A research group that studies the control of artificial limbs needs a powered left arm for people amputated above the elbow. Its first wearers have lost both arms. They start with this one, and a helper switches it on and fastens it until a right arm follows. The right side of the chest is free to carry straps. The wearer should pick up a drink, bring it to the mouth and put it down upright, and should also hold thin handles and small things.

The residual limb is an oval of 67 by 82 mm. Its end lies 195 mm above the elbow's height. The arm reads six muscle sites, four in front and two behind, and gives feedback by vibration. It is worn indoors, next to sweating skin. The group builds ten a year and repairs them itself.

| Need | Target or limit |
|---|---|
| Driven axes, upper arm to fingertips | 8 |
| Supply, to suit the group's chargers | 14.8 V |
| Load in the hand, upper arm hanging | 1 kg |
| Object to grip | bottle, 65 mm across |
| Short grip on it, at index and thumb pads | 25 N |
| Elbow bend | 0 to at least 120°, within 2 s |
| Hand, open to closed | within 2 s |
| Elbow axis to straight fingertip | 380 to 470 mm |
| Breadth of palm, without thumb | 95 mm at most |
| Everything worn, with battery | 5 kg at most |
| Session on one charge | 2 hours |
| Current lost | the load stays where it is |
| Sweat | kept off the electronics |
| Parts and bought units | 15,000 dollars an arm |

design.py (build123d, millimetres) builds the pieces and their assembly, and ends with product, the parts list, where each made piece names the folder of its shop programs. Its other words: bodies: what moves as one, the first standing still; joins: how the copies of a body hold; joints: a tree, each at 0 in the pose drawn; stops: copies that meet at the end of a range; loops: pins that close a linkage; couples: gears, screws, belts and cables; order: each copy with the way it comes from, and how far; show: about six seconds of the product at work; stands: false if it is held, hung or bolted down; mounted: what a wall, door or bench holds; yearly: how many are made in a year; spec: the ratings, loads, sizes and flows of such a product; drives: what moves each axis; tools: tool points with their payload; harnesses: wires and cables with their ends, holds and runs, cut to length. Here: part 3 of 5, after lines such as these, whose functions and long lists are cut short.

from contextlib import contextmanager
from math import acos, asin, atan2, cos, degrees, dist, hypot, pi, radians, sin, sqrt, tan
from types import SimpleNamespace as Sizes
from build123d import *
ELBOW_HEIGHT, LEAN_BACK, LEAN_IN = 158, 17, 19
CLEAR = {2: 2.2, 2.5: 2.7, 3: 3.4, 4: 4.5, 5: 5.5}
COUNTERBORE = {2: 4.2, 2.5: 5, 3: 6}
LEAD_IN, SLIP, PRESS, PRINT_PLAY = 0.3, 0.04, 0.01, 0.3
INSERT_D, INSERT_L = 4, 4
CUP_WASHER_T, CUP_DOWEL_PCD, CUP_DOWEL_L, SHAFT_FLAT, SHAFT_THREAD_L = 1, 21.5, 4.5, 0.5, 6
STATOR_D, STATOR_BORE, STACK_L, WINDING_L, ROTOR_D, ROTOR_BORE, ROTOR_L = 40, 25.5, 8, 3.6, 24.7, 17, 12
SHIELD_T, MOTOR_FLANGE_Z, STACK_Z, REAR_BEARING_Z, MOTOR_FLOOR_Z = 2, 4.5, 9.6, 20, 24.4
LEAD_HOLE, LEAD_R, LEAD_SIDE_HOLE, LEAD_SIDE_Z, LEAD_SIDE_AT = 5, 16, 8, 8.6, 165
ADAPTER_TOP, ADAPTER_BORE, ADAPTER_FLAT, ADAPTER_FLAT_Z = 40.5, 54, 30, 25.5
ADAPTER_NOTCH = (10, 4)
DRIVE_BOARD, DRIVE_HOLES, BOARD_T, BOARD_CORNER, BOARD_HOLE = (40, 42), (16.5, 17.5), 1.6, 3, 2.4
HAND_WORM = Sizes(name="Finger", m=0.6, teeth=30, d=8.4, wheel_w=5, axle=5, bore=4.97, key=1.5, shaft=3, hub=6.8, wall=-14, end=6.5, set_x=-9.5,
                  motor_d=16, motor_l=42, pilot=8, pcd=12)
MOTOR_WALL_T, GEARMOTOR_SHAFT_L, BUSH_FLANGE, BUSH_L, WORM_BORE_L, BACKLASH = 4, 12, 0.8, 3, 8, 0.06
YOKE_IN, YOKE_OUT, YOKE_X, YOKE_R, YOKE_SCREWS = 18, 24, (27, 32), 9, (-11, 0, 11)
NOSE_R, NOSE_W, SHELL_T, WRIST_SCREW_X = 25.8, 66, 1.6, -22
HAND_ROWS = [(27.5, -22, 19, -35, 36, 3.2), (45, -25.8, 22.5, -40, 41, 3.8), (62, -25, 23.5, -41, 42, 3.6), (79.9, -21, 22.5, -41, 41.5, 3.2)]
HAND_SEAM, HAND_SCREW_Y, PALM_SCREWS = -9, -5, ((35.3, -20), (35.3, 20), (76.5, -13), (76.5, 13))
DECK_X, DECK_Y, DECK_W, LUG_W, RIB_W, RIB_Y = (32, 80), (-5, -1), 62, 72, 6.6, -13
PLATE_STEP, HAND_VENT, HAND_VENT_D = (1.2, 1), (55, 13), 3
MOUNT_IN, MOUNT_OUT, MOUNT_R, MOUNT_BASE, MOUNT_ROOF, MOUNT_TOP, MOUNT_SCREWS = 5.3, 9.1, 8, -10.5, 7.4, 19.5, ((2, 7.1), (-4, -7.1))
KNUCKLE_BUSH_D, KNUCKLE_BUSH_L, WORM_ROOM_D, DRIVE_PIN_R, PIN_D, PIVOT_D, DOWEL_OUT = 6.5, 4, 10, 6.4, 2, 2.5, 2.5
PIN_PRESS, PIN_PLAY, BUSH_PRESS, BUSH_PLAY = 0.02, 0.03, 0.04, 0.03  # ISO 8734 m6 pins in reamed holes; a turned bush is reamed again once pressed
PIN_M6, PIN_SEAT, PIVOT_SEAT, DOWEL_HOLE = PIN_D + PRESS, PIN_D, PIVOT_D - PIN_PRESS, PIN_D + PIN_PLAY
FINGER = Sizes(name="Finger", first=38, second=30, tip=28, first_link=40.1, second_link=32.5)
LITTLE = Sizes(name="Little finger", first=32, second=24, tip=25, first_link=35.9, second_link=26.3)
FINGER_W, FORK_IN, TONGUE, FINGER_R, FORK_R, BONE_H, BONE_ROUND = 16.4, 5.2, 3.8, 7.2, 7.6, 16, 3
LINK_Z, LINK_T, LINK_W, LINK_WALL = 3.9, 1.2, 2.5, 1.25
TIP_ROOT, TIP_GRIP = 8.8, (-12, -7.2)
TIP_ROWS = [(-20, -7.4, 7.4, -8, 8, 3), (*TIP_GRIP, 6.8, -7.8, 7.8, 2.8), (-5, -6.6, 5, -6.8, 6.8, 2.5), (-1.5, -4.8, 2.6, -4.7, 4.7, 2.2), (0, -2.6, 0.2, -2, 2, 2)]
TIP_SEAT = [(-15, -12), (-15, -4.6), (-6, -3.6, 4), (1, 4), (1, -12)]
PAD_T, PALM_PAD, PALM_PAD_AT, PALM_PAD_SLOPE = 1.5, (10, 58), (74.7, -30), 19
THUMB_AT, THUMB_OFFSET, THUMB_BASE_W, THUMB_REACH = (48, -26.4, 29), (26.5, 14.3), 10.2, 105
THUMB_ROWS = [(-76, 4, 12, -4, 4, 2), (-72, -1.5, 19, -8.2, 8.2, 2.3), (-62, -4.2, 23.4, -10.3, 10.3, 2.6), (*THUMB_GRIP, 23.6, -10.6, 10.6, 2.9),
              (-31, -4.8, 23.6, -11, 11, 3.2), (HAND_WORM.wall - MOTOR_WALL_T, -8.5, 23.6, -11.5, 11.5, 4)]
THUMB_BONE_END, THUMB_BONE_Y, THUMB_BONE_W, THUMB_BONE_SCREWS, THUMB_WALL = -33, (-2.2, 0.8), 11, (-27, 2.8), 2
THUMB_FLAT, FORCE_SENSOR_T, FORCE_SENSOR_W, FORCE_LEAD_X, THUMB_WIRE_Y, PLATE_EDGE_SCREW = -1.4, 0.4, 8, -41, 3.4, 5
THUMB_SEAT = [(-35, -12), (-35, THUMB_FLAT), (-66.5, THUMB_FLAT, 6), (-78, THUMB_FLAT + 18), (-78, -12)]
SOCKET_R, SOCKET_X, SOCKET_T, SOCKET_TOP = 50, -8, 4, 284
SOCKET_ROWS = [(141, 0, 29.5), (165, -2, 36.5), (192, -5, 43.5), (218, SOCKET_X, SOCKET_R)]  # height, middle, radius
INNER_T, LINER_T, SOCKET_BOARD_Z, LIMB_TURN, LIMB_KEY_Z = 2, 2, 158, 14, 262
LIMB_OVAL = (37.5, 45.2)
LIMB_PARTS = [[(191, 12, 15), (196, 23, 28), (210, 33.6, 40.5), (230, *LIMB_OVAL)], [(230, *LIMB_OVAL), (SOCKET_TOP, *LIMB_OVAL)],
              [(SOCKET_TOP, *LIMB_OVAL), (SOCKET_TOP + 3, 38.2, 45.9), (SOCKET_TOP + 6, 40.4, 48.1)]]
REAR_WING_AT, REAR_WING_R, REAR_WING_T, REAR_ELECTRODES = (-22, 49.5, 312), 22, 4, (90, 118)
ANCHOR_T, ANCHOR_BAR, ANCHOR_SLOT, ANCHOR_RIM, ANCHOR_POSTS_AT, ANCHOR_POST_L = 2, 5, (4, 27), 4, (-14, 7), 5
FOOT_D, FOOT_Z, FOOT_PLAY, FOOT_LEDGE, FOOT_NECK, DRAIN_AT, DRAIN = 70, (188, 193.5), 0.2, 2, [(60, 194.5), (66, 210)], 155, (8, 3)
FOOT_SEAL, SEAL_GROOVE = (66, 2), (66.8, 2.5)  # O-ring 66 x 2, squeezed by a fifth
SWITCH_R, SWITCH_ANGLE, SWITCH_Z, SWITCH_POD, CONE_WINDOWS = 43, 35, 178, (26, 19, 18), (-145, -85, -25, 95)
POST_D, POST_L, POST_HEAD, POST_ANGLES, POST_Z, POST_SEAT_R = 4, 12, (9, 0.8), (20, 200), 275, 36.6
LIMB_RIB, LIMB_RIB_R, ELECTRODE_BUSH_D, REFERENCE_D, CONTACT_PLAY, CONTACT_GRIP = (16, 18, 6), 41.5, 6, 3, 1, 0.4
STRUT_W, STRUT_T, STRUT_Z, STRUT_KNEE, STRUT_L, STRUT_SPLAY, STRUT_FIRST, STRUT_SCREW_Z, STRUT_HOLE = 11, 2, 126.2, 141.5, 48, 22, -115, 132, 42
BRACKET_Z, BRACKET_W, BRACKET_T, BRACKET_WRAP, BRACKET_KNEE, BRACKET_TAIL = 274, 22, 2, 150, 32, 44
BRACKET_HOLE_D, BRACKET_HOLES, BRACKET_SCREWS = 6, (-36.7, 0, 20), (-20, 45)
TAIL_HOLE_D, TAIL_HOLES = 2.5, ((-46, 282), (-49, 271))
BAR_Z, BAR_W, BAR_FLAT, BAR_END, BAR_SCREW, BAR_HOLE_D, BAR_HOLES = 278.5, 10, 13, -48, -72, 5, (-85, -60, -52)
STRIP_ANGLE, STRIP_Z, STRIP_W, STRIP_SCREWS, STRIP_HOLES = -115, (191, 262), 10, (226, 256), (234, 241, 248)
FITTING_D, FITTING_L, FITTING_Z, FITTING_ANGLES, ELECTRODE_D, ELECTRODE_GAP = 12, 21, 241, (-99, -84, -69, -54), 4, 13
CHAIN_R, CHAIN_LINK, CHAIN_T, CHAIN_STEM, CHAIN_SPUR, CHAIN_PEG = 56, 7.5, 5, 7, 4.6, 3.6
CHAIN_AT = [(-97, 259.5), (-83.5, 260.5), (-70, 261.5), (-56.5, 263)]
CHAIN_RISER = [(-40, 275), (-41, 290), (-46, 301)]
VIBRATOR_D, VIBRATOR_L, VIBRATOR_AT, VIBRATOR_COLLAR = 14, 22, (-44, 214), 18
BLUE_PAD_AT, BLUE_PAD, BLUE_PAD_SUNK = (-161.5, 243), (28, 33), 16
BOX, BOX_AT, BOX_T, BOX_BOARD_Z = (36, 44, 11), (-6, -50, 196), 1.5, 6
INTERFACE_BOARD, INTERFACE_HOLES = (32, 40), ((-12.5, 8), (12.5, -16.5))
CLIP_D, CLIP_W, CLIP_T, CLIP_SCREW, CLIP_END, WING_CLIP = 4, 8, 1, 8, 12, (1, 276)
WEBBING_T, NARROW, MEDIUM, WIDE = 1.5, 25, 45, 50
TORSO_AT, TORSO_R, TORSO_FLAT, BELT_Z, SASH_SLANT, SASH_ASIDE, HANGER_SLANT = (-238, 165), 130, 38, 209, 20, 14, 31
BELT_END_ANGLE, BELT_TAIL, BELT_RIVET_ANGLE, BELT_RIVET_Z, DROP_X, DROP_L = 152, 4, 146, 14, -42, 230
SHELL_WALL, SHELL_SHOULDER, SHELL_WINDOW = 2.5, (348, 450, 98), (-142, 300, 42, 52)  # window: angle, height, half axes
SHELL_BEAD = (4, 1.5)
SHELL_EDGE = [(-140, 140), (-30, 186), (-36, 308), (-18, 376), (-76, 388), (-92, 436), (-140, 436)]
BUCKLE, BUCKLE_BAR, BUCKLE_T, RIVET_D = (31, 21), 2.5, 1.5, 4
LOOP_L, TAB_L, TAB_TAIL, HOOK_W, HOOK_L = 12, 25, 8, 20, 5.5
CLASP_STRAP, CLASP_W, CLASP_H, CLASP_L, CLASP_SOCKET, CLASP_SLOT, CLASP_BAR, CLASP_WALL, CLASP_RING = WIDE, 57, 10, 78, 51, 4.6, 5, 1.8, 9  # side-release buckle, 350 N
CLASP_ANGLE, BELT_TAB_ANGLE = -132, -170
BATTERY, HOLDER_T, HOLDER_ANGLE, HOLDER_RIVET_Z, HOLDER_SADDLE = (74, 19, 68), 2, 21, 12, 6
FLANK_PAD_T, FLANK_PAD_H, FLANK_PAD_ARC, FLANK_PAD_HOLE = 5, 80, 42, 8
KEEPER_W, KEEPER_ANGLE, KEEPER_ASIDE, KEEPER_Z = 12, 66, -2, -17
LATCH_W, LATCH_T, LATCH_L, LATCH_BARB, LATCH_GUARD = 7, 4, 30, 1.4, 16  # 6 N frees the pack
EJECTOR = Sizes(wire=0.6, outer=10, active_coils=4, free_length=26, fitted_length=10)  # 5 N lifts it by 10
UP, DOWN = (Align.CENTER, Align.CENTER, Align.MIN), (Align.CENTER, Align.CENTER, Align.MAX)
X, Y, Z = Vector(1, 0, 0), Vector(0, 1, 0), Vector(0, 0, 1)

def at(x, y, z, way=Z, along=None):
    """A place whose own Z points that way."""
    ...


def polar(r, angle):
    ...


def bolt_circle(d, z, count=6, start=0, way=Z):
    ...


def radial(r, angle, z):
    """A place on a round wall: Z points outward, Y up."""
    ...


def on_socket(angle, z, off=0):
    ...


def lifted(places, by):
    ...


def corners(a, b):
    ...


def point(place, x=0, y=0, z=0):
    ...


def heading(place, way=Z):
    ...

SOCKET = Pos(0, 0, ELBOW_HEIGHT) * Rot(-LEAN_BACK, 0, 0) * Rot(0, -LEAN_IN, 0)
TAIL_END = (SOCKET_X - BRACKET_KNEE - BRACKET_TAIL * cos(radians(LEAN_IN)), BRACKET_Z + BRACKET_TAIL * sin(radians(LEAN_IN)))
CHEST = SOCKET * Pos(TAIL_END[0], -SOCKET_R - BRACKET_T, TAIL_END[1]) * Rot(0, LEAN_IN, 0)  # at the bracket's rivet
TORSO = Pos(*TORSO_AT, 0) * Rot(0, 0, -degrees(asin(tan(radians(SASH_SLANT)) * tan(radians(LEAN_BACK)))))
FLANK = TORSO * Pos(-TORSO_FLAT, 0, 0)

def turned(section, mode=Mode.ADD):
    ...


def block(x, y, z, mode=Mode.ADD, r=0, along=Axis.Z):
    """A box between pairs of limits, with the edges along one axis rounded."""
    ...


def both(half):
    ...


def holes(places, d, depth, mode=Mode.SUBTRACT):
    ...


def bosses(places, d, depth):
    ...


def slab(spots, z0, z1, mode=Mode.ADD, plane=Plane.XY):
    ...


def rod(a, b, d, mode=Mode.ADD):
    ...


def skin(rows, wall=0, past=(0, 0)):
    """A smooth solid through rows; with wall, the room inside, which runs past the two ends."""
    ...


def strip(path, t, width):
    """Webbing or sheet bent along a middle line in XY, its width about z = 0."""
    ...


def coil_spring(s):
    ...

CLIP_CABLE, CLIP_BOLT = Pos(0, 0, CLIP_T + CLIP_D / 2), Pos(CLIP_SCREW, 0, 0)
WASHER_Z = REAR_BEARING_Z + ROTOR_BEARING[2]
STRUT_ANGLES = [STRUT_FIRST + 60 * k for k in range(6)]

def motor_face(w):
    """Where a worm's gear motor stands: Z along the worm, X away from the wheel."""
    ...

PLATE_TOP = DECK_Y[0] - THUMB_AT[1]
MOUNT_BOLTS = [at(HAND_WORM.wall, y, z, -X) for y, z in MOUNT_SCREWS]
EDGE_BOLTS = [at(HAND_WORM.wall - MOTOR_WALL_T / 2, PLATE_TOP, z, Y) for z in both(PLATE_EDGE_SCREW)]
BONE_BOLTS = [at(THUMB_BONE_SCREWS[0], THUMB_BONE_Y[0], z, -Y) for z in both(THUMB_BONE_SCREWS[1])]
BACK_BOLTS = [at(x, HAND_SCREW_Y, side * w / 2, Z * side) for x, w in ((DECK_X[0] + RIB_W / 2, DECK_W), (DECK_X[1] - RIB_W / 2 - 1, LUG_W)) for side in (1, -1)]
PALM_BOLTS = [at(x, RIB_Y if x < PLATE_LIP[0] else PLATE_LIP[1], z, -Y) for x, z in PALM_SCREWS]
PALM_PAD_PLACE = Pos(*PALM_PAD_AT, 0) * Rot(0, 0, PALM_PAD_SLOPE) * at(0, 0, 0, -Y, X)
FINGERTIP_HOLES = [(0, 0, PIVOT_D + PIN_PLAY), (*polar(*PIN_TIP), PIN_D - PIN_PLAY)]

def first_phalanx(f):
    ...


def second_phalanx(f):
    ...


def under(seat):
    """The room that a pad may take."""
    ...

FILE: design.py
def fingertip(f):
    r, half = FINGER_R, FINGER_W / 2
    with BuildPart() as tip:
        with Locations((f.tip, 0)):
            add(skin(TIP_ROWS))
            add(under(TIP_SEAT), mode=Mode.SUBTRACT)
        block((0, TIP_ROOT), both(10), both(10), Mode.SUBTRACT)
        slab([(-r, -r, r - 0.1), (6, -r, 10), (TIP_ROOT + 0.5, 0.6 - r), (TIP_ROOT + 0.5, r - 1), (3, r, 10), (-r, r, r - 0.1)], *both(TONGUE))
        for x, y, d in FINGERTIP_HOLES:
            holes([at(x, y, half)], d - PRESS, FINGER_W)  # reamed after sintering
    return tip.part


def link(length, pin):
    with BuildPart() as bar:
        with BuildSketch() as flat:
            Rectangle(length, LINK_W, align=(Align.MIN, Align.CENTER))
            with Locations((0, 0), (length, 0)):
                Circle(pin / 2 + LINK_WALL)
            fillet([v for v in flat.vertices() if abs(abs(v.Y) - LINK_W / 2) < 0.01], 1)
        extrude(amount=LINK_T)
        holes([at(0, 0, LINK_T), at(length, 0, LINK_T)], pin + PIN_PLAY, LINK_T)
    return bar.part


def make_finger_first_phalanx():
    return first_phalanx(FINGER)


def make_finger_second_phalanx():
    return second_phalanx(FINGER)


def make_finger_tip():
    return fingertip(FINGER)


def make_finger_first_link():
    return link(FINGER.first_link, PIVOT_D)


def make_finger_second_link():
    return link(FINGER.second_link, PIN_D)


def make_little_finger_first_phalanx():
    return first_phalanx(LITTLE)


def make_little_finger_second_phalanx():
    return second_phalanx(LITTLE)


def make_little_finger_tip():
    return fingertip(LITTLE)


def make_little_finger_first_link():
    return link(LITTLE.first_link, PIVOT_D)


def make_little_finger_second_link():
    return link(LITTLE.second_link, PIN_D)


def pad(rows, seat, sensor=None):
    with BuildPart() as rubber:
        add(skin(rows))
        add(under(seat), mode=Mode.INTERSECT)
        if sensor:
            add(sensor, mode=Mode.SUBTRACT)
    return rubber.part


def make_finger_pad():
    return pad(TIP_ROWS, TIP_SEAT)


def make_thumb_pad():
    return pad(THUMB_ROWS, THUMB_SEAT, make_force_sensor())


def make_force_sensor():
    """It lies on the pad's seat, round the thumb's tip."""
    with BuildPart() as film:
        add(under(THUMB_SEAT))
        add(under([(x - FORCE_SENSOR_T / 2, y - FORCE_SENSOR_T, *r) for x, y, *r in THUMB_SEAT]), mode=Mode.SUBTRACT)
        block((THUMB_ROWS[1][0], FORCE_LEAD_X + 3), both(10), both(FORCE_SENSOR_W / 2), Mode.INTERSECT)
    return film.part


def make_palm_pad():
    with BuildPart() as sheet:
        block(both(PALM_PAD[0] / 2), both(PALM_PAD[1] / 2), (0, PAD_T), r=3)
        for _, z in PALM_SCREWS[2:]:
            block((-1.5, PALM_PAD[0]), (z - 3.2, z + 3.2), (0, PAD_T), Mode.SUBTRACT, 3)
    return sheet.part


def make_thumb_base():
    """Two forks at a right angle, one on the opposition wheel and one on the flexion wheel, cranked so that the thumb can close on the index's side."""
    (x, z), h, slot, r = THUMB_OFFSET, THUMB_BASE_W / 2, HAND_WORM.wheel_w / 2 + 0.1, FINGER_R
    with BuildPart() as base:
        slab([(-h, -h), (12, -h), (15.2, z - r + 1, 1.6), (x + r, z - r, r - 0.6), (x + r, z + r, r - 0.1), (x - 10.5, z + r, 1), (10.4, z, 3), (10.4, h, 1.6), (-h, h)], -h, h, plane=Plane.XZ)
        block((3.5, 10), (0, r), both(h))  # meets the knuckle's roof
        block((-10, 10.9), both(10), both(slot), Mode.SUBTRACT, 1.6, Axis.Y)
        block((x - 10.9, 50), both(slot), both(30), Mode.SUBTRACT, 1.6)
        holes([at(0, 0, h), at(x, h, z, Y)], HAND_WORM.axle, 2 * h)
        holes([at(DRIVE_PIN_R, 0, h), at(x - DRIVE_PIN_R, h, z, Y)], PIN_SEAT, 2 * h)
    return base.part


def make_thumb_shell():
    w, root = HAND_WORM, THUMB_ROWS[-1][0]
    end = root - w.motor_l
    with BuildPart() as shell:
        add(skin(THUMB_ROWS))
        block((root - 2, w.wall + 1), (PLATE_TOP, PLATE_TOP + 1.9), both(8), r=1, along=Axis.Y)
        holes([motor_face(w)], w.motor_d + 2 * PRINT_PLAY, w.motor_l + 1)
        block((THUMB_BONE_END - PRINT_PLAY, root), (THUMB_BONE_Y[0], THUMB_BONE_Y[1] + PRINT_PLAY), both((THUMB_BONE_W + PRINT_PLAY) / 2), Mode.SUBTRACT, 0.8, Axis.X)
        holes(lifted(BONE_BOLTS, THUMB_WALL), CLEAR[2.5], THUMB_WALL)
        with BuildSketch(Plane(at(THUMB_BONE_SCREWS[0], THUMB_BONE_Y[0] - THUMB_WALL, 0, -Y, Z))):
            SlotCenterToCenter(2 * THUMB_BONE_SCREWS[1], COUNTERBORE[2.5])
        extrude(amount=THUMB_WALL + 1, mode=Mode.SUBTRACT)
        slab([(end - 8, THUMB_WIRE_Y - 2.4, 8), (root + 1, THUMB_WIRE_Y - 2.4), (root + 1, 18), (end - 8, 18, 4)], -2.5, 2.5, Mode.SUBTRACT)  # wire channel
        holes([at(root - 7, THUMB_WIRE_Y - 1, -15, -Z)], 5, 17)
        holes([at(FORCE_LEAD_X, THUMB_WIRE_Y, 0, Y)], 4, 10)
        add(under(THUMB_SEAT), mode=Mode.SUBTRACT)
        holes(lifted(MOUNT_BOLTS, MOTOR_WALL_T + 2.6), 7, 3)
        holes(lifted(EDGE_BOLTS, 3), 2.4, 3)
    return shell.part


def hand_shell(side, screws):
    with BuildPart() as shell:
        add(skin(HAND_ROWS))
        if side < 0:  # the ridge against which the fingers close on a thin handle
            low, high = (point(PALM_PAD_PLACE, x) for x in both(PALM_PAD[0] / 2))
            slab([(low.X, low.Y), (high.X, high.Y), (high.X, HAND_SEAM), (low.X, HAND_SEAM)], *both(PALM_PAD[1] / 2))
        with BuildPart(mode=Mode.SUBTRACT):
            add(skin(HAND_ROWS, SHELL_T, (-SHELL_T, 0.2)))
            holes(lifted(screws, 20), 8, 20)
        block((0, 100), (HAND_SEAM + 0.1 * side, -60 * side), both(60), Mode.SUBTRACT)
        block((0, YOKE_X[1] + 0.2), (RIB_Y - 0.3, DECK_Y[1] + 3.3), both(YOKE_OUT + 0.3), Mode.SUBTRACT)
        holes(lifted(screws, 25), 2.9, 26)
        holes(lifted(screws, 25), 5.2, 23)
        if side < 0:  # the thumb's opening
            block((THUMB_AT[0] - MOUNT_OUT - 0.5, THUMB_AT[0] + 21), (-40, 0), (THUMB_AT[2] - 21, 60), Mode.SUBTRACT, 2, Axis.Y)
        else:  # the cable's way in, and room for the thumb's mount
            block((0, YOKE_X[1] - 1), (-20, 10), (-YOKE_OUT - 7, -YOKE_OUT + 2), Mode.SUBTRACT, 2, Axis.X)
            block((DECK_X[1] - HAND_WORM.motor_l - 0.3, 45), (HAND_SEAM - 1, 0), (20, LUG_W / 2), Mode.SUBTRACT)
            block((THUMB_AT[0] - MOUNT_OUT - 0.5, THUMB_AT[0] + 21), (-40, THUMB_AT[1] + MOUNT_TOP + 0.5), (20, 60), Mode.SUBTRACT)
            holes([at(*HAND_VENT, -50, -Z)], HAND_VENT_D, 20)
    return shell.part


def make_hand_back_shell():
    return hand_shell(1, BACK_BOLTS)


def make_hand_palm_shell():
    return hand_shell(-1, PALM_BOLTS)


# ---- Socket
STRUT_PATH = [(STRUT_Z, ADAPTER_FLAT + STRUT_T / 2), (STRUT_KNEE, ADAPTER_FLAT + STRUT_T / 2, 1.5 * STRUT_T),
              (STRUT_KNEE + STRUT_L * cos(radians(STRUT_SPLAY)), ADAPTER_FLAT + STRUT_T / 2 + STRUT_L * sin(radians(STRUT_SPLAY)))]
STRUTS = [Rot(0, 0, a) * at(0, 0, 0, Y, Z) for a in STRUT_ANGLES]
STRUT_FOOT = at(STRUT_SCREW_Z, ADAPTER_FLAT, 0, Y)
STRUT_HEAD = Pos(*STRUT_PATH[1][:2], 0) * Rot(0, 0, STRUT_SPLAY) * at(STRUT_HOLE, -STRUT_T / 2, 0, Y)
SOCKET_INSERTS = [*[s * STRUT_HEAD for s in STRUTS], *[on_socket(a, BRACKET_Z) for a in BRACKET_SCREWS], *[on_socket(STRIP_ANGLE, z) for z in STRIP_SCREWS],
                  at(SOCKET_X - BRACKET_KNEE + 5, -SOCKET_R, BRACKET_Z, -Y)]
BAR_INSERT, SWITCH_AT = on_socket(BAR_SCREW, BAR_Z), radial(SWITCH_R, SWITCH_ANGLE, SWITCH_Z) * Rot(0, 0, 90)
ELECTRODE_ANGLES = FITTING_ANGLES + REAR_ELECTRODES  # four over the biceps, two over the triceps
ELECTRODE_HOLES = [on_socket(a, FITTING_Z + z, 1) for a in ELECTRODE_ANGLES for z in both(ELECTRODE_GAP / 2)]
REFERENCE_HOLES = [on_socket(a, FITTING_Z, 1) for a in ELECTRODE_ANGLES]
CHAIN_WAY = Vector(*polar(1, CHAIN_AT[2][0]))
CHAIN_PEGS = [at(*point(on_socket(a, z - 4.5)), CHAIN_WAY) for a, z in CHAIN_AT[1:]] + [at(*point(on_socket(BRACKET_HOLES[0], CHAIN_RISER[0][1], 1)), CHAIN_WAY) * Pos(0, 0, -1)]
SOCKET_POSTS = [on_socket(a, POST_Z) for a in POST_ANGLES]
POST_SEAT = at(0, 0, POST_SEAT_R - SOCKET_R, -Z)
ANCHOR = at(0, -REAR_WING_T, 0, -Y, X)  # on the wing's outer face, as seen from the rear strap
ANCHOR_POSTS = [at(ANCHOR_POSTS_AT[0], y, POST_HEAD[1] - REAR_WING_T, -Z) for y in both(ANCHOR_POSTS_AT[1])]
ANCHOR_BOLTS = [Pos(ANCHOR_POSTS_AT[0], y, ANCHOR_T) for y in both(ANCHOR_POSTS_AT[1])]
SOCKET_CLIP = at(WING_CLIP[0], REAR_WING_AT[1] + REAR_WING_T, WING_CLIP[1], Y, -X)


def socket_form(wall, top):
    with BuildPart() as form:
        add(Solid.make_loft([Wire.make_circle(r - wall, Plane((x, 0, z), x_dir=Y, z_dir=Z)) for z, x, r in SOCKET_ROWS]))
        with Locations(at(SOCKET_X, 0, SOCKET_ROWS[-1][0], Z, Y)):
            Cylinder(SOCKET_R - wall, top - SOCKET_ROWS[-1][0], align=UP)
    return form.part


def on_limb_axis(section):
    with BuildPart() as form:
        turned(section)
    return form.part.moved(Pos(SOCKET_X, 0, 0))


def limb_form(rows, wall):
    rows = [(z + wall * (z == LIMB_PARTS[0][0][0]), -wide, wide, -deep, deep, 2.4) for z, wide, deep in rows]
    return skin(rows, wall).moved(Pos(SOCKET_X, 0, 0) * Rot(0, 0, LIMB_TURN) * at(0, 0, 0, Y, Z))


def limb_cup(outside, inside, play):
    for wall, mode in ((outside, Mode.ADD), (inside, Mode.SUBTRACT)):
        for rows in LIMB_PARTS:
            add(limb_form(rows, wall), mode=mode)
    holes(ELECTRODE_HOLES, ELECTRODE_D + play, 12)
    holes(REFERENCE_HOLES, REFERENCE_D + play, 12)


def limb_ribs(play, mode):
    with Locations(*[on_socket(a, SOCKET_TOP, LIMB_RIB_R - SOCKET_R) for a in POST_ANGLES]):
        Box(*(size + play for size in LIMB_RIB), align=(Align.CENTER, Align.MAX, Align.MAX), mode=mode)

def make_socket_frame():
    """Lugs key it to the adapter. The inner socket bears in two seats 80 apart, round its brim and its foot. The wing lies behind the shoulder and takes the rear strap's anchor."""
    low = SOCKET_ROWS[0][0]
    posts = [at(x, y, SOCKET_BOARD_Z) for x, y in corners(*DRIVE_HOLES)]
    with BuildPart() as frame:
        add(socket_form(0, SOCKET_TOP))
        bosses(SOCKET_INSERTS[:6] + SOCKET_INSERTS[-1:], 10, 14)
        block((BOX_AT[0] - 7, BOX_AT[0] + 14), (BOX_AT[1], -30), (BOX_AT[2] - 6, BOX_AT[2] + 16), r=3, along=Axis.Y)
        saddle = on_socket(*VIBRATOR_AT)
        slab([(-4, -6, 1), (4, -6, 1), (4, 6, 1), (-4, 6, 1)], -5, 3.4, plane=Plane(saddle))
        rod(*(point(saddle, 0, y, VIBRATOR_COLLAR / 2 + 0.2) for y in both(6.5)), VIBRATOR_D + SLIP, Mode.SUBTRACT)
        (x, y, z), r, foot = REAR_WING_AT, REAR_WING_R, LIMB_KEY_Z + 4
        block((SOCKET_X - 20, SOCKET_X + 14), (y - 10, y + REAR_WING_T), (foot, SOCKET_TOP))
        slab([(SOCKET_X + 14, foot), (SOCKET_X + 14, SOCKET_TOP + 4, 20), (x + r - 4, z + r, r - 3), (x - r, z + r, r - 3), (x - r, z - 14, 15), (SOCKET_X - 20, SOCKET_TOP), (SOCKET_X - 20, foot)],
             -y - REAR_WING_T, -y, plane=Plane.XZ)
        anchor = SOCKET.inverse() * REAR * ANCHOR
        with BuildSketch(Plane(anchor)):  # the strap turns round the anchor's bar in here
            RectangleRounded(ANCHOR_BAR + 2 * ANCHOR_SLOT[0], ANCHOR_SLOT[1] + 1, 2.5)
        extrude(amount=-REAR_WING_T, mode=Mode.SUBTRACT)
        for d, depth in ((POST_HEAD[0], POST_HEAD[1]), (POST_D, REAR_WING_T)):
            holes([anchor * p for p in lifted(ANCHOR_POSTS, POST_HEAD[1])], d + PRINT_PLAY, depth)
        with Locations(SWITCH_AT):
            Box(*SWITCH_POD, align=DOWN)
            Box(19.2, 12.9, 4, mode=Mode.SUBTRACT)
        add(socket_form(SOCKET_T, LIMB_KEY_Z), mode=Mode.SUBTRACT)
        with BuildPart():  # the foot's seat
            ledge, floor = FOOT_D - 2 * FOOT_LEDGE, FOOT_Z[0] - FOOT_LEDGE
            add(socket_form(SOCKET_T / 2, LIMB_KEY_Z))
            block(both(2 * SOCKET_R), both(2 * SOCKET_R), (floor, FOOT_Z[1]), Mode.INTERSECT)
            add(on_limb_axis([(0, floor), (ledge, floor), (ledge, FOOT_Z[0]), (FOOT_D, FOOT_Z[0]), (FOOT_D, FOOT_Z[1] - 1.2), (FOOT_D + 1, FOOT_Z[1]), (0, FOOT_Z[1])]), mode=Mode.SUBTRACT)
        with Locations(on_socket(DRAIN_AT, FOOT_Z[1], -SOCKET_T)):
            Box(DRAIN[0], FOOT_LEDGE, 2 * SOCKET_T, align=(Align.CENTER, Align.MAX, Align.MAX))  # drip lip
            Box(*DRAIN, 3 * SOCKET_T, align=(Align.CENTER, Align.MIN, Align.MAX), mode=Mode.SUBTRACT)
        with Locations(SWITCH_AT * Pos(0, 0, -2)):
            Box(SWITCH_POD[0] - 4, SWITCH_POD[1] - 4, SWITCH_POD[2], align=DOWN, mode=Mode.SUBTRACT)
        limb_ribs(PRINT_PLAY, Mode.SUBTRACT)
        add(limb_form([(LIMB_KEY_Z - 1, *LIMB_OVAL), (SOCKET_TOP + 1, *LIMB_OVAL)], -PRINT_PLAY), mode=Mode.SUBTRACT)
        with Locations(*[radial(ADAPTER_FLAT - 1, a + 30, low + 0.5 - ADAPTER_NOTCH[1] / 2) for a in STRUT_ANGLES]):
            Box(ADAPTER_NOTCH[0] - PRINT_PLAY, ADAPTER_NOTCH[1], 4, align=DOWN)
        turned([(47, low - 4), (ADAPTER_BORE - 0.3, low - 4, 0.6), (ADAPTER_BORE - 0.3, low + 3), (42, low + 3), (42, low), (47, low)])
        bosses(posts, 5.6, SOCKET_BOARD_Z - low - 1)
        holes(posts, 1.7, 7)
        for a in CONE_WINDOWS:  # between the struts
            slab([(-7, 0, 4), (7, 0, 4), (11, 28, 5), (-11, 28, 5)], 0, 25, Mode.SUBTRACT, Plane(radial(27.5, a, low + 17)))
        for a in (-15, 45):
            slab([(-15, 0, 10), (15, 0, 10), (17, 52, 10), (-17, 52, 10)], -22, 5, Mode.SUBTRACT, Plane(on_socket(a, 202)))
        for a in (-59, -130):
            slab([(-5, 0, 4), (5, 0, 4), (6, 30, 5), (-6, 30, 5)], -16, 5, Mode.SUBTRACT, Plane(on_socket(a, 196)))
        holes([*SOCKET_INSERTS, BAR_INSERT, SOCKET_CLIP * CLIP_BOLT], INSERT_D, INSERT_L + 1.5)
        holes(ELECTRODE_HOLES, ELECTRODE_BUSH_D, 8)
        holes(REFERENCE_HOLES, REFERENCE_D + 2 * PRINT_PLAY, 8)
        holes(lifted(SOCKET_POSTS, 1), POST_D + PRINT_PLAY, POST_L)
        holes(lifted(CHAIN_PEGS, 2), CHAIN_PEG + 2 * PRINT_PLAY, 5)
    return frame.part


def make_inner_socket():
    """Its foot takes the arm's moment together with the brim, and roofs the humeral board. Two opposite ribs key it, and give its posts 5 mm of wall."""
    (low, high), (groove, wide), d = FOOT_Z, SEAL_GROOVE, FOOT_D - FOOT_PLAY
    under_seal, over_seal = ((low + high) / 2 + z for z in both(wide / 2))
    with BuildPart() as cup:
        add(on_limb_axis([(0, high - 3), (d - 9, high - 3), (d - 9, low), (d, low, LEAD_IN), (d, under_seal), (groove, under_seal), (groove, over_seal), (d, over_seal), (d, high),
                          *FOOT_NECK, (0, FOOT_NECK[-1][1])]))
        limb_ribs(0, Mode.ADD)
        limb_cup(0, INNER_T, CONTACT_PLAY)
        holes(SOCKET_POSTS, POST_D + PRINT_PLAY, SOCKET_R - POST_SEAT_R)
        holes(lifted([p * POST_SEAT for p in SOCKET_POSTS], 3), POST_HEAD[0] + PRINT_PLAY, 3)  # the heads lie flush under the liner
    return cup.part


def make_socket_liner():
    """Its holes are punched small, and seal round the electrodes' contacts."""
    with BuildPart() as liner:
        limb_cup(INNER_T, INNER_T + LINER_T, -CONTACT_GRIP)
    return liner.part


def make_strap_anchor():
    """A ladder lock for the rear strap; 350 N bends its bar with 100 MPa."""
    x, y = ANCHOR_BAR / 2 + ANCHOR_SLOT[0] + ANCHOR_RIM, ANCHOR_SLOT[1] / 2 + ANCHOR_RIM
    end, narrow = ANCHOR_POSTS_AT[0] - 1.5 * ANCHOR_RIM, ANCHOR_POSTS_AT[1] + ANCHOR_RIM
    with BuildPart() as plate:
        slab([(x, -y, 5), (x, y, 5), (ANCHOR_RIM - x, y, 8), (end, narrow, 5), (end, -narrow, 5), (ANCHOR_RIM - x, -y, 8)], 0, ANCHOR_T)
        for side in (1, -1):
            block((side * ANCHOR_BAR / 2, side * (x - ANCHOR_RIM)), both(ANCHOR_SLOT[1] / 2), (0, ANCHOR_T), Mode.SUBTRACT, 1.5)
        holes(ANCHOR_BOLTS, POST_D + 0.1, ANCHOR_T)
    return plate.part


def make_strut():
    with BuildPart() as strut:
        strip(STRUT_PATH, STRUT_T, STRUT_W)
        holes(lifted([STRUT_FOOT, STRUT_HEAD], STRUT_T), CLEAR[3], STRUT_T)
    return strut.part


def bracket_tail(start):
    """The flat, cranked end that carries the straps, as corners in X and height."""
    half, knee, lean = BRACKET_W / 2, SOCKET_X - BRACKET_KNEE, radians(LEAN_IN)
    x, z, mitre = TAIL_END[0] - 10 * cos(lean), TAIL_END[1] + 10 * sin(lean), half * tan(lean / 2)
    return [(start, BRACKET_Z - half), (start, BRACKET_Z + half), (knee + mitre, BRACKET_Z + half, 20), (x + half * sin(lean), z + half * cos(lean), 6),
            (x - half * sin(lean), z - half * cos(lean), 6), (knee - mitre, BRACKET_Z - half, 20)]


def make_socket_bracket():
    with BuildPart() as bracket:
        with BuildSketch(Plane.YZ.offset(SOCKET_X)):
            with Locations((-SOCKET_R - BRACKET_T / 2, BRACKET_Z)):
                Rectangle(BRACKET_T, BRACKET_W)
        revolve(axis=Axis((SOCKET_X, 0, 0), Z), revolution_arc=BRACKET_WRAP)
        slab(bracket_tail(SOCKET_X), SOCKET_R, SOCKET_R + BRACKET_T, plane=Plane.XZ)
        holes([on_socket(a, BRACKET_Z + 1, 3) for a in BRACKET_HOLES], BRACKET_HOLE_D, 5)
        holes(lifted([*SOCKET_INSERTS[6:8], SOCKET_INSERTS[-1], BAR_INSERT], 3), CLEAR[3], 5)
        holes([at(TAIL_END[0], -SOCKET_R, TAIL_END[1], Y)], RIVET_D + 0.2, BRACKET_T)
        holes([at(x, -SOCKET_R, z, Y) for x, z in TAIL_HOLES], TAIL_HOLE_D, BRACKET_T)
    return bracket.part


BAR_R = SOCKET_R + 1.5 * BRACKET_T
BAR_PATH = [(-BAR_FLAT, -BAR_R), (BAR_R * tan(radians(BAR_END + 90) / 2), -BAR_R, BAR_R), tuple(Vector(polar(BAR_R, BAR_END)) + polar(2, BAR_END + 90))[:2]]


def make_bracket_bar():
    with BuildPart() as bar:
        strip(BAR_PATH, BRACKET_T, BAR_W)
        holes([radial(BAR_R + 2, a, 0) for a in BAR_HOLES], BAR_HOLE_D, 4)
        holes([radial(BAR_R + 2, BAR_SCREW, 0)], CLEAR[3], 4)
    return bar.part


def make_drilled_strip():
    with BuildPart() as bar:
        block(both(STRIP_W / 2), STRIP_Z, (0, BRACKET_T), r=1.5)
        holes([at(0, z, BRACKET_T) for z in STRIP_SCREWS], CLEAR[3], BRACKET_T)
        holes([at(0, z, BRACKET_T) for z in STRIP_HOLES], 4.5, BRACKET_T)
    return bar.part


def make_white_chain():
    off = CHAIN_R - SOCKET_R
    links = [on_socket(a, z, off) for a, z in [*CHAIN_AT, CHAIN_RISER[1]]]
    elbow, top = (point(on_socket(a, z, off)) for a, z in CHAIN_RISER[::2])
    with BuildPart() as chain:
        for place in links:
            slab([(*polar(CHAIN_LINK + 1, 90 * k), 2.5) for k in range(4)], *both(CHAIN_T / 2), plane=Plane(place))
        rod(point(links[0], -4, -1), point(links[0], -9, -6), CHAIN_SPUR)
        rod(point(links[3], 4, 1), elbow, CHAIN_STEM)
        rod(elbow, point(links[4], 0, -4), CHAIN_STEM)
        rod(point(links[4], 0, 4), top, CHAIN_SPUR)
        rod(point(links[4], 4, 0), point(links[4], 14, 0, 4), CHAIN_SPUR)
        with Locations(elbow):
            Sphere(CHAIN_STEM / 2 + 0.2)
        bosses(lifted(CHAIN_PEGS, off), CHAIN_PEG, off + 3)
        holes(lifted(links, 4), 4, 8)
    return chain.part


def blue_dome():
    with BuildPart() as dome:
        with BuildSketch(Plane.XY):
            with BuildLine():
                rim = EllipticalCenterArc((0, 0), BLUE_PAD[0], BLUE_PAD[1], start_angle=-90, arc_size=180)
                Line(rim @ 1, rim @ 0)
            make_face()
        revolve(axis=Axis.Y)
    return dome.part.rotate(Axis.Y, 180).translate((SOCKET_R - BLUE_PAD_SUNK, 0, 0))


def make_blue_pad():
    with BuildPart() as cushion:
        add(blue_dome())
        Cylinder(SOCKET_R, 100, rotation=(0, 0, 180), mode=Mode.SUBTRACT)
    return cushion.part


def make_interface_box():
    w, h, deep = BOX
    posts = [at(x, y, BOX_BOARD_Z) for x, y in INTERFACE_HOLES]
    with BuildPart() as box:
        block(both(w / 2), both(h / 2), (0, deep), r=4)
        block(both(w / 2 - BOX_T), both(h / 2 - BOX_T), (BOX_BOARD_Z, deep), Mode.SUBTRACT, 2.5)
        block(both(w / 2 - 2 * BOX_T), both(h / 2 - 2 * BOX_T), (BOX_T, deep), Mode.SUBTRACT, 2.5)
        bosses(posts, 5.4, BOX_BOARD_Z - 1)
        holes(posts, 1.7, BOX_BOARD_Z - 0.8)
        plugs = (BOX_BOARD_Z + 1, deep)
        block(both(14), (0, h), plugs, Mode.SUBTRACT)
        block(both(5), (0, -h), plugs, Mode.SUBTRACT)
        block((0, w), (-12, -4), plugs, Mode.SUBTRACT)
        block((0, w), (2, 13), plugs, Mode.SUBTRACT)
    return box.part


def make_interface_lid():
    w, h, deep = BOX
    screws = [at(x, y, deep + 2.5) for x, y in INTERFACE_HOLES]
    with BuildPart() as lid:
        block(both(w / 2), both(h / 2), (deep, deep + 2.5), r=4)
        fillet(lid.edges().group_by(Axis.Z)[-1], 1.5)
        block(both(w / 2 - BOX_T), both(h / 2 - BOX_T), (deep, deep + 1), Mode.SUBTRACT, 2.5)
        bosses(lifted(screws, -1), 5, deep + 1.5 - BOX_BOARD_Z - BOARD_T)
        holes(screws, 2.5, deep)
    return lid.part


# ---- Harness: a strap's middle line is a list of corners (x, y, radius)
KINK, FOLD = 1.5 * WEBBING_T, 4.1 * WEBBING_T  # the tightest bend, and the height of a fold round a bar
LAYER = WEBBING_T / 2  # the middle of webbing that lies on a face
PLY = WEBBING_T + 0.05  # from one layer of a doubled strap to the next
DOUBLED = WEBBING_T + PLY


def hump(s, level, outer):
    """One of the two layers that rise through a slide buckle and over its bar."""
    top, wider = level + 2 * PLY + BUCKLE_T, 0.87 * outer
    low, high = KINK + PLY * (not outer), KINK + PLY * outer
    return [(s - 5.7 - wider, level, low), (s - 2.9 - wider, top, high), (s + 2.9 + wider, top, high), (s + 5.7 + wider, level, low)]


def fold(s, level, reach=10):
    """Webbing that comes along at that level, turns back at s, and is down on itself again after reach: from the returning end."""
    return [(s + reach, level + PLY, KINK), (s + 0.56 * reach, level + FOLD, KINK), (s, level + FOLD, KINK), (s, level, KINK)]


def laid(frame, path):
    return [(*tuple(point(frame, x, y))[:2], *r) for x, y, *r in path]


def seen_from(frame, spot):
    return tuple(point(frame.inverse(), *spot))[:2]


# The belt opens at a side-release buckle and the chest strap at a hook, each with one hand; belt, chest strap, hanger and rear strap tighten by their tails.
TAB_PATH = [(-TAB_TAIL, LAYER + PLY), *fold(TAB_L, LAYER, -9), (-TAB_TAIL, LAYER)]
LOOP_X = TAB_L - LAYER - BUCKLE_BAR + LOOP_L / 2
LOOP_AT, LOOP_FOLD = at(LOOP_X, FOLD / 2, 0, Y, X), 2 * LOOP_X - TAB_L
SASH_LEVEL = BRACKET_T + 2.5 * WEBBING_T  # behind the bracket and the rivet's head
HANGER_LEVEL, HANGER_SEWN, HANGER_BUCKLE, HANGER_END = -PLY - SASH_LEVEL, 46, 72, 106
HANGER = CHEST * Rot(0, HANGER_SLANT, 0) * at(0, -DOUBLED, 0, X, Z)
HANGER_PATH = [(HANGER_BUCKLE + 14, HANGER_LEVEL), *hump(HANGER_BUCKLE, HANGER_LEVEL, False)[::-1], (HANGER_SEWN, HANGER_LEVEL, KINK), (LOOP_FOLD + 6, LAYER, KINK),
               (LOOP_FOLD, LAYER, KINK), (LOOP_FOLD, LAYER + FOLD, KINK), (LOOP_FOLD + 6, LAYER + FOLD, KINK), (HANGER_SEWN + 12, HANGER_LEVEL + PLY, KINK),
               *hump(HANGER_BUCKLE, HANGER_LEVEL + PLY, True), (HANGER_END, HANGER_LEVEL + PLY)]
CHEST_STRAP = CHEST * Rot(0, 0, 180)
HOOK_AT = at(LOOP_FOLD + HOOK_L + BUCKLE[1] / 2, FOLD / 2 + 2, 0, Y, X)
CHEST_LEVEL, CHEST_TURN = HOOK_AT.position.Y - PLY - LAYER, -49
CHEST_END = Pos(226, -88, 0) * Rot(0, 0, CHEST_TURN) * Rot(0, 180, 0)  # at the shell's rivet
CHEST_BEND = point(CHEST_END, 0, LAYER).X + (CHEST_LEVEL - point(CHEST_END, 0, LAYER).Y) / tan(radians(CHEST_TURN))
CHEST_PATH = [(100, CHEST_LEVEL + PLY), *fold(HOOK_AT.position.X - 2, CHEST_LEVEL, 9), (CHEST_BEND, CHEST_LEVEL, 100),
              *laid(CHEST_END, [*fold(LOOP_FOLD, LAYER)[::-1], (LOOP_FOLD + 32, LAYER + PLY)])]
BELT = TORSO * Pos(0, 0, BELT_Z)
BELT_R, BELT_SIDE = TORSO_R + LAYER, 20


def on_flank(angle):
    """A place on the chest shell, seen from the belt: X along the belt toward the chest's middle, Y outward."""
    return Pos(-TORSO_FLAT, 0, 0) * Rot(0, 0, angle) * at(TORSO_R, 0, 0, -Z, Y)


def belt_corner(turn):
    return BELT_R * tan(radians(turn) / 2)


def belt_path():
    """From the tail, through the buckle's plug, round the wearer, to the rivets at the shell's back."""
    wrap, bar, corner = BELT_END_ANGLE - 90, CLASP_L / 2 - 2 * CLASP_BAR - CLASP_SLOT, belt_corner(-90 - CLASP_ANGLE)
    top, tail, back = CLASP_H + 0.6, LAYER + PLY, belt_corner(wrap)
    ladder = [(corner * (1 + PLY / BELT_R), tail, 25 + PLY), (bar + 7.1, tail, KINK), (bar + 6, top, KINK), (bar - 1.7, top, KINK), (bar - 1.7, LAYER, KINK), (corner, LAYER, 25)]
    end = Vector(-TORSO_FLAT - back, BELT_R) - polar(back + BELT_TAIL, wrap)
    return [(DROP_X - MEDIUM / 2 - 1, -BELT_R - PLY), *laid(on_flank(CLASP_ANGLE), ladder),
            *[(TORSO_FLAT + BELT_R, y, BEND_R) for y in both(BELT_R)], (-TORSO_FLAT - back, BELT_R, BELT_R), (end.X, end.Y)]


def belt_tab_path():
    """Doubled round the bar of the buckle's socket, and riveted to the shell."""
    bar, top, upper = CLASP_BAR - CLASP_L / 2 + WEBBING_T, CLASP_H, LAYER + PLY
    round_bar = [(-belt_corner(CLASP_ANGLE - BELT_TAB_ANGLE), LAYER, 15), (bar, LAYER, KINK), (bar, top, KINK), (bar - 8, top, KINK)]
    return [*laid(on_flank(BELT_TAB_ANGLE), [(-TAB_TAIL, LAYER)]), *laid(on_flank(CLASP_ANGLE), round_bar), *laid(on_flank(BELT_TAB_ANGLE), [(22, upper, 10), (-TAB_TAIL, upper)])]


BELT_RIVETS = [radial(TORSO_R + WEBBING_T, BELT_RIVET_ANGLE, BELT_Z + z) for z in both(BELT_RIVET_Z)]
BELT_TAB_RIVETS = [radial(TORSO_R + DOUBLED, BELT_TAB_ANGLE, BELT_Z + z) for z in both(BELT_RIVET_Z)]
BELT_BEND, BEND_R = BELT * Pos(TORSO_FLAT + BELT_SIDE, BELT_SIDE, 0), BELT_R - BELT_SIDE  # from the left flank round to the back
HOLDER = BELT_BEND * Rot(0, 0, HOLDER_ANGLE - 90) * Pos(0, BEND_R + LAYER, 0)  # X forward along the belt, Y outward
HOLDER_PINS = [at(0, HOLDER_T, z, Y) for z in both(HOLDER_RIVET_Z)]
SASH_TURN = Location((0, 0, 0), (TORSO * Rot(0, SASH_SLANT, 0) * at(0, 0, 0, X, Y)).orientation)
SASH = Pos(point(CHEST, SASH_ASIDE, SASH_LEVEL)) * SASH_TURN  # X toward the back, Y up along the strap
REAR = Location(Plane(point(SOCKET, *REAR_WING_AT), x_dir=heading(SASH).cross(heading(SOCKET, Y)), z_dir=heading(SASH)))  # at the wing's bar: X up the strap, Y forward


def sash_path():
    lean = heading(SASH_TURN.inverse() * CHEST, Y)
    front, back = (seen_from(SASH, point(BELT, 0, y))[0] for y in both(TORSO_R - WEBBING_T / 2))
    low = (BELT_Z - 15 - SASH.position.Z) / cos(radians(SASH_SLANT))
    return [(front, low), (front, low + 60, 100), (35 * lean.Y / lean.X, -35, 60), (-82 * lean.Y / lean.X, 82, 42), (back - 58, 70, 55),
            (back, -80, 150), (back, low)]  # behind the shoulder


def rear_path():
    """From the tail, round the anchor's bar, up to the shoulder strap, under which it is sewn."""
    level, top, bar = -REAR_WING_T - ANCHOR_T - LAYER - PLY, -1.3, ANCHOR_BAR / 2
    a, b = (point(REAR.inverse() * SASH, *corner[:2]) for corner in sash_path()[3:5])
    way = (b - a).normalized()
    a -= Z.cross(way) * WEBBING_T
    corner = a + way * (level - a.Y) / way.Y
    return [(42, level + PLY), (bar + 2.4, level + PLY, KINK), (bar + 1.6, top, KINK), (-bar - 1, top, KINK), (-bar - 1, level, KINK), (corner.X, corner.Y, 8),
            tuple(corner + way * 28)[:2]]


def on_sash(k, share):
    """A place on the shoulder strap after its k-th corner: X toward the arm, Y outward, Z up the back."""
    a, b = (Vector(*corner[:2]) for corner in sash_path()[k:k + 2])
    way = (b - a).normalized()
    return SASH * at(*(a + (b - a) * share + Z.cross(way) * LAYER + Z * KEEPER_ASIDE), -way, Z)


def flank_pad_path():
    r, half = BEND_R - LAYER - FLANK_PAD_T / 2, FLANK_PAD_ARC / 2
    ends = [tuple(Vector(polar(r, HOLDER_ANGLE + side * half)) + polar(FLANK_PAD_T, HOLDER_ANGLE + side * (half + 90)))[:2] for side in (-1, 1)]
    return [ends[0], (*polar(r / cos(radians(half)), HOLDER_ANGLE), r), ends[1]]


def webbing(path, width, rivets=()):
    with BuildPart() as strap:
        strip(path, WEBBING_T, width)
        if rivets:
            holes(lifted(rivets, 1), RIVET_D, 6)
    return strap.part


TAB_RIVET = at(0, DOUBLED, 0, Y)


def make_strap_tab():
    return webbing(TAB_PATH, NARROW, [TAB_RIVET])


def make_lead_keeper():
    return webbing(TAB_PATH, KEEPER_W)


def make_flank_pad():
    """It lies between the wearer and the battery holder, whose rivets' heads are sunk in it."""
    with BuildPart() as cushion:
        strip(flank_pad_path(), FLANK_PAD_T, FLANK_PAD_H)
        holes([BELT_BEND.inverse() * HOLDER * p for p in HOLDER_PINS], FLANK_PAD_HOLE, 3 * FLANK_PAD_T)
    return cushion.part


def make_hanger_strap():
    return webbing(HANGER_PATH, NARROW)


def make_rear_strap():
    return webbing(rear_path(), NARROW)


def make_chest_strap():
    return webbing(CHEST_PATH, NARROW)


def make_shoulder_strap():
    return webbing(sash_path(), WIDE)


def make_belt():
    return webbing(belt_path(), WIDE, [BELT.inverse() * frame * p for frame, places in ((FLANK, BELT_RIVETS), (HOLDER, HOLDER_PINS)) for p in places])


def make_belt_tab():
    return webbing(belt_tab_path(), WIDE, [BELT.inverse() * FLANK * p for p in BELT_TAB_RIVETS])


def make_drop_strap():
    with BuildPart() as strap:
        block(both(MEDIUM / 2), (-DROP_L, 0), (0, WEBBING_T))
    return strap.part


def buckle(length, slots):
    with BuildPart() as frame:
        block(both(length / 2), both(BUCKLE[0] / 2), (0, BUCKLE_T), r=4)
        for slot in slots:
            block(slot, both(NARROW / 2 + 0.7), (0, BUCKLE_T), Mode.SUBTRACT, 1)
    return frame.part


def make_slide_buckle():
    return buckle(BUCKLE[1], [(side * BUCKLE_BAR / 2, side * (BUCKLE[1] / 2 - BUCKLE_BAR)) for side in (1, -1)])


def make_strap_loop():
    return buckle(LOOP_L, [both(LOOP_L / 2 - BUCKLE_BAR)])


def flank_form(wall):
    start, top, neck = SHELL_SHOULDER
    with BuildPart() as form:
        with BuildSketch(Plane.XZ):
            with BuildLine():
                Polyline((neck - wall, top), (0, top), (0, 0), (TORSO_R - wall, 0), (TORSO_R - wall, start))
                TangentArc((TORSO_R - wall, start), (neck - wall, top), tangent=(0, 1))
            make_face()
        revolve(axis=Axis.Z)
    return form.part


def make_chest_shell():
    angle, height, wide, tall = SHELL_WINDOW
    seat, window = FLANK.inverse() * CHEST_STRAP * CHEST_END * at(0, 0, 0, Y), Plane(radial(TORSO_R + 3, angle, height))
    with BuildPart() as shell:
        with BuildSketch(window):  # a bead round the window
            Ellipse(wide + SHELL_BEAD[0], tall + SHELL_BEAD[0])
        extrude(amount=-20)
        add(flank_form(-SHELL_BEAD[1]), mode=Mode.INTERSECT)
        add(flank_form(0))
        bosses([seat], 20, 25)
        add(flank_form(SHELL_WALL), mode=Mode.SUBTRACT)
        slab([(*p, 12) for p in SHELL_EDGE], *both(2 * TORSO_R), Mode.INTERSECT, Plane.XZ)
        with BuildSketch(window):
            Ellipse(wide, tall)
        extrude(amount=-20, mode=Mode.SUBTRACT)
        holes([seat, *BELT_RIVETS, *BELT_TAB_RIVETS], RIVET_D + 0.2, 8)
        holes(lifted([seat], -SHELL_WALL), 14, 30)
    return shell.part


HOLDER_FLOOR, HOLDER_TOP, BATTERY_Y = -36, 24, HOLDER_T + 5 + BATTERY[1] / 2
HOLDER_BACK, HOLDER_LUG = -BATTERY[0] / 2 - HOLDER_T, 5.5
EJECTOR_AT, HOLDER_CLIP = Pos(0, BATTERY_Y, HOLDER_FLOOR - EJECTOR.fitted_length), at(HOLDER_BACK - HOLDER_LUG, 10, HOLDER_TOP - 5, -X, Y)


def make_battery_holder():
    deep, wall, top = BATTERY_Y + BATTERY[1] / 2 + HOLDER_T, BATTERY[0] / 2 + PRINT_PLAY, HOLDER_FLOOR + BATTERY[2]
    front = wall + LATCH_T
    with BuildPart() as holder:
        block((HOLDER_BACK, front), (-HOLDER_SADDLE, deep), (HOLDER_FLOOR - HOLDER_T, HOLDER_TOP), r=3)
        with Locations((0, -BEND_R - LAYER)):  # its back is a saddle on the belt
            Cylinder(BEND_R + LAYER, 2 * BATTERY[2], mode=Mode.SUBTRACT)
        slab([(x, y, 2) for x, y in ((-3, -5), (CLIP_END + 1, -5), (CLIP_END + 1, 5), (-3, 5))], -HOLDER_LUG, 0, plane=Plane(HOLDER_CLIP))
        holes([HOLDER_CLIP * CLIP_BOLT], INSERT_D, INSERT_L + 1)
        bosses(lifted([EJECTOR_AT], EJECTOR.fitted_length), EJECTOR.outer + 5, EJECTOR.fitted_length + HOLDER_T)
        holes(lifted([EJECTOR_AT], EJECTOR.fitted_length), EJECTOR.outer + 1, EJECTOR.fitted_length)
        bosses(lifted([EJECTOR_AT], 1.5), EJECTOR.outer - 2 * EJECTOR.wire + 0.4, 1.5)  # the spring's end coil grips this peg
        block(both(wall), (BATTERY_Y - BATTERY[1] / 2 - PRINT_PLAY, BATTERY_Y + BATTERY[1] / 2 + PRINT_PLAY), (HOLDER_FLOOR, HOLDER_TOP), Mode.SUBTRACT, 5)
        block(both(22), (HOLDER_T, deep), (HOLDER_FLOOR + 12, HOLDER_TOP - 6), Mode.SUBTRACT, 5, Axis.Y)
        holes(HOLDER_PINS, RIVET_D + 0.2, 2 * HOLDER_T)
        for side in (1, -1):  # a tongue of the front wall hooks over the pack, between two guards
            block((wall - 1, front), [BATTERY_Y + side * (LATCH_W / 2 + k) for k in (0, 1)], (top - LATCH_L, top), Mode.SUBTRACT)
            block((wall, front + 2), [BATTERY_Y + side * (LATCH_GUARD / 2 + k) for k in (0, 2.5)], (HOLDER_TOP - 10, top + 6), r=2, along=Axis.Y)
        slab([(front, HOLDER_TOP), (wall, HOLDER_TOP), (wall, top), (wall - LATCH_BARB, top), (wall - LATCH_BARB, top + 1), (wall + 0.6, top + 5), (front, top + 5)],
             *both(LATCH_W / 2), plane=Plane.XZ.offset(-BATTERY_Y))
    return holder.part


def make_ejector_spring():
    return coil_spring(EJECTOR)


# ---- Assembly: each copy's place, body, joins and step
PLACES, BODIES, JOINS, JOINTS, COUPLES, LOOPS, DRIVES, STOPS, STEPS, SEAT = {}, {"socket": []}, [], [], [], [], [], [], [[]], {}


def copy_of(piece, place, body):
    PLACES.setdefault(piece, []).append(place)
    name = f"{piece}-{len(PLACES[piece])}"
    BODIES.setdefault(body, []).append(name)
    SEAT[name] = place
    return name


def step(names, way, travel):
    STEPS[-1].append({"put": list(names), "from": way, "travel": travel} if STEPS[-1] else {"put": list(names)})


def fit(piece, place, body, way=Z, travel=40, **joins):
    """One copy, which comes from that way as seen in its own place."""
    name = copy_of(piece, place, body)
    step([name], heading(place, way), travel)
    JOINS.extend([name, other, kind] for kind, other in joins.items())
    return name


def fit_all(piece, frame, places, body, travel=20, way=Z, **joins):
    """Copies that come from the same side go in at one step."""
    places = [frame * p for p in places]
    if any((heading(p, way) - heading(places[0], way)).length > 0.001 for p in places):
        return [fit(piece, p, body, way, travel, **joins) for p in places]
    names = [copy_of(piece, p, body) for p in places]
    step(names, heading(places[0], way), travel)
    JOINS.extend([name, other, kind] for name in names for kind, other in joins.items())
    return names


def fit_unit(parts, place, way=Z, travel=40):
    names = [copy_of(piece, place, body) for piece, body in parts]
    step(names, heading(place, way), travel)
    return names


def fit_bearing(kind, place, inner, outer, way=Z, shaft=None, housing=None, travel=40):
    rings = fit_unit([(f"{kind} bearing inner ring", inner), (f"{kind} bearing outer ring", outer)], place, way, travel)
    JOINS.extend([ring, seat, "press"] for ring, seat in zip(rings, (shaft, housing)) if seat)
    return rings


@contextmanager
def aside(group, way, travel=60):
    STEPS.append([])
    yield
    steps = STEPS.pop()
    first = not STEPS[-1]
    STEPS[-1] += [{"group": group, "steps": steps}, {"put": ["@" + group]} if first else {"put": ["@" + group], "from": way, "travel": travel}]


def hinge(name, on, moves, place, way=Z, span=None):
    JOINTS.append({"name": name, "type": "hinge", "on": on, "moves": moves, "at": place.position, "axis": heading(place, way), **({"range": span} if span else {})})


def screw(d, length):
    return f"Cap screw M{d}x{length}"


def fit_wave_generator(name, g, place, body, end):
    """A set screw on the shaft's flat drives it; a washer and a screw at the shaft's end hold it."""
    generator = fit(f"{name} wave generator", place, body, heading(place.inverse() * end))
    fit(f"Set screw M{g.set}x4", place * radial(g.shaft / 2 - SHAFT_FLAT + 4, 0, (g.w + g.top) / 2), body, travel=15)
    fit("Shaft washer", end, body)
    fit(screw(2.5, 6), end * Pos(0, 0, 0.8), body)
    return generator


def fit_motor(name, place, fixed, turning, flipped=False, clock=0):
    case = place * Rot(0, 0, clock)
    stack = case * Pos(0, 0, STACK_Z + STACK_L / 2) * Rot(180 * flipped, 0, 0)
    cup = fit("Motor cup", case, fixed)
    if flipped:  # the leads leave through the side
        fit("Motor lead bush", case * radial(STATOR_D / 2 + 0.1, LEAD_SIDE_AT, LEAD_SIDE_Z), fixed, glue=cup)
    stator, windings = fit_unit([("Stator", fixed), ("Windings", fixed)], stack, Z if flipped else -Z)
    fit("Wave washer", place * Pos(0, 0, WASHER_Z - 0.2), fixed, -Z)
    with aside(f"{name} rotor", heading(place, -Z)):
        shaft = fit(f"{name} rotor shaft", place, turning)
        rotor = fit("Rotor", place * Pos(0, 0, STACK_Z + STACK_L / 2), turning, glue=shaft)
        rear = fit_bearing("Rotor", place * Pos(0, 0, REAR_BEARING_Z), turning, fixed, Z, shaft)
        front = fit_bearing("Rotor", place, turning, fixed, -Z, shaft)
    shield = fit("End shield", place, fixed, -Z)
    JOINS.append([stator, cup, "glue"])
    return Sizes(by=[stator, rotor], windings=windings, shaft=shaft, place=case)


def fit_flexspline(name, g, place, body):
    flexspline = fit(f"{name} flexspline", place, body, travel=70)
    fit(f"{name} cup washer", place * Pos(0, 0, g.low + g.boss_t), body, travel=70)
    fit_all(screw(g.boss_screw, g.screw_l), place, bolt_circle(g.boss_pcd, g.low + g.boss_t + CUP_WASHER_T), body, 70)
    return flexspline
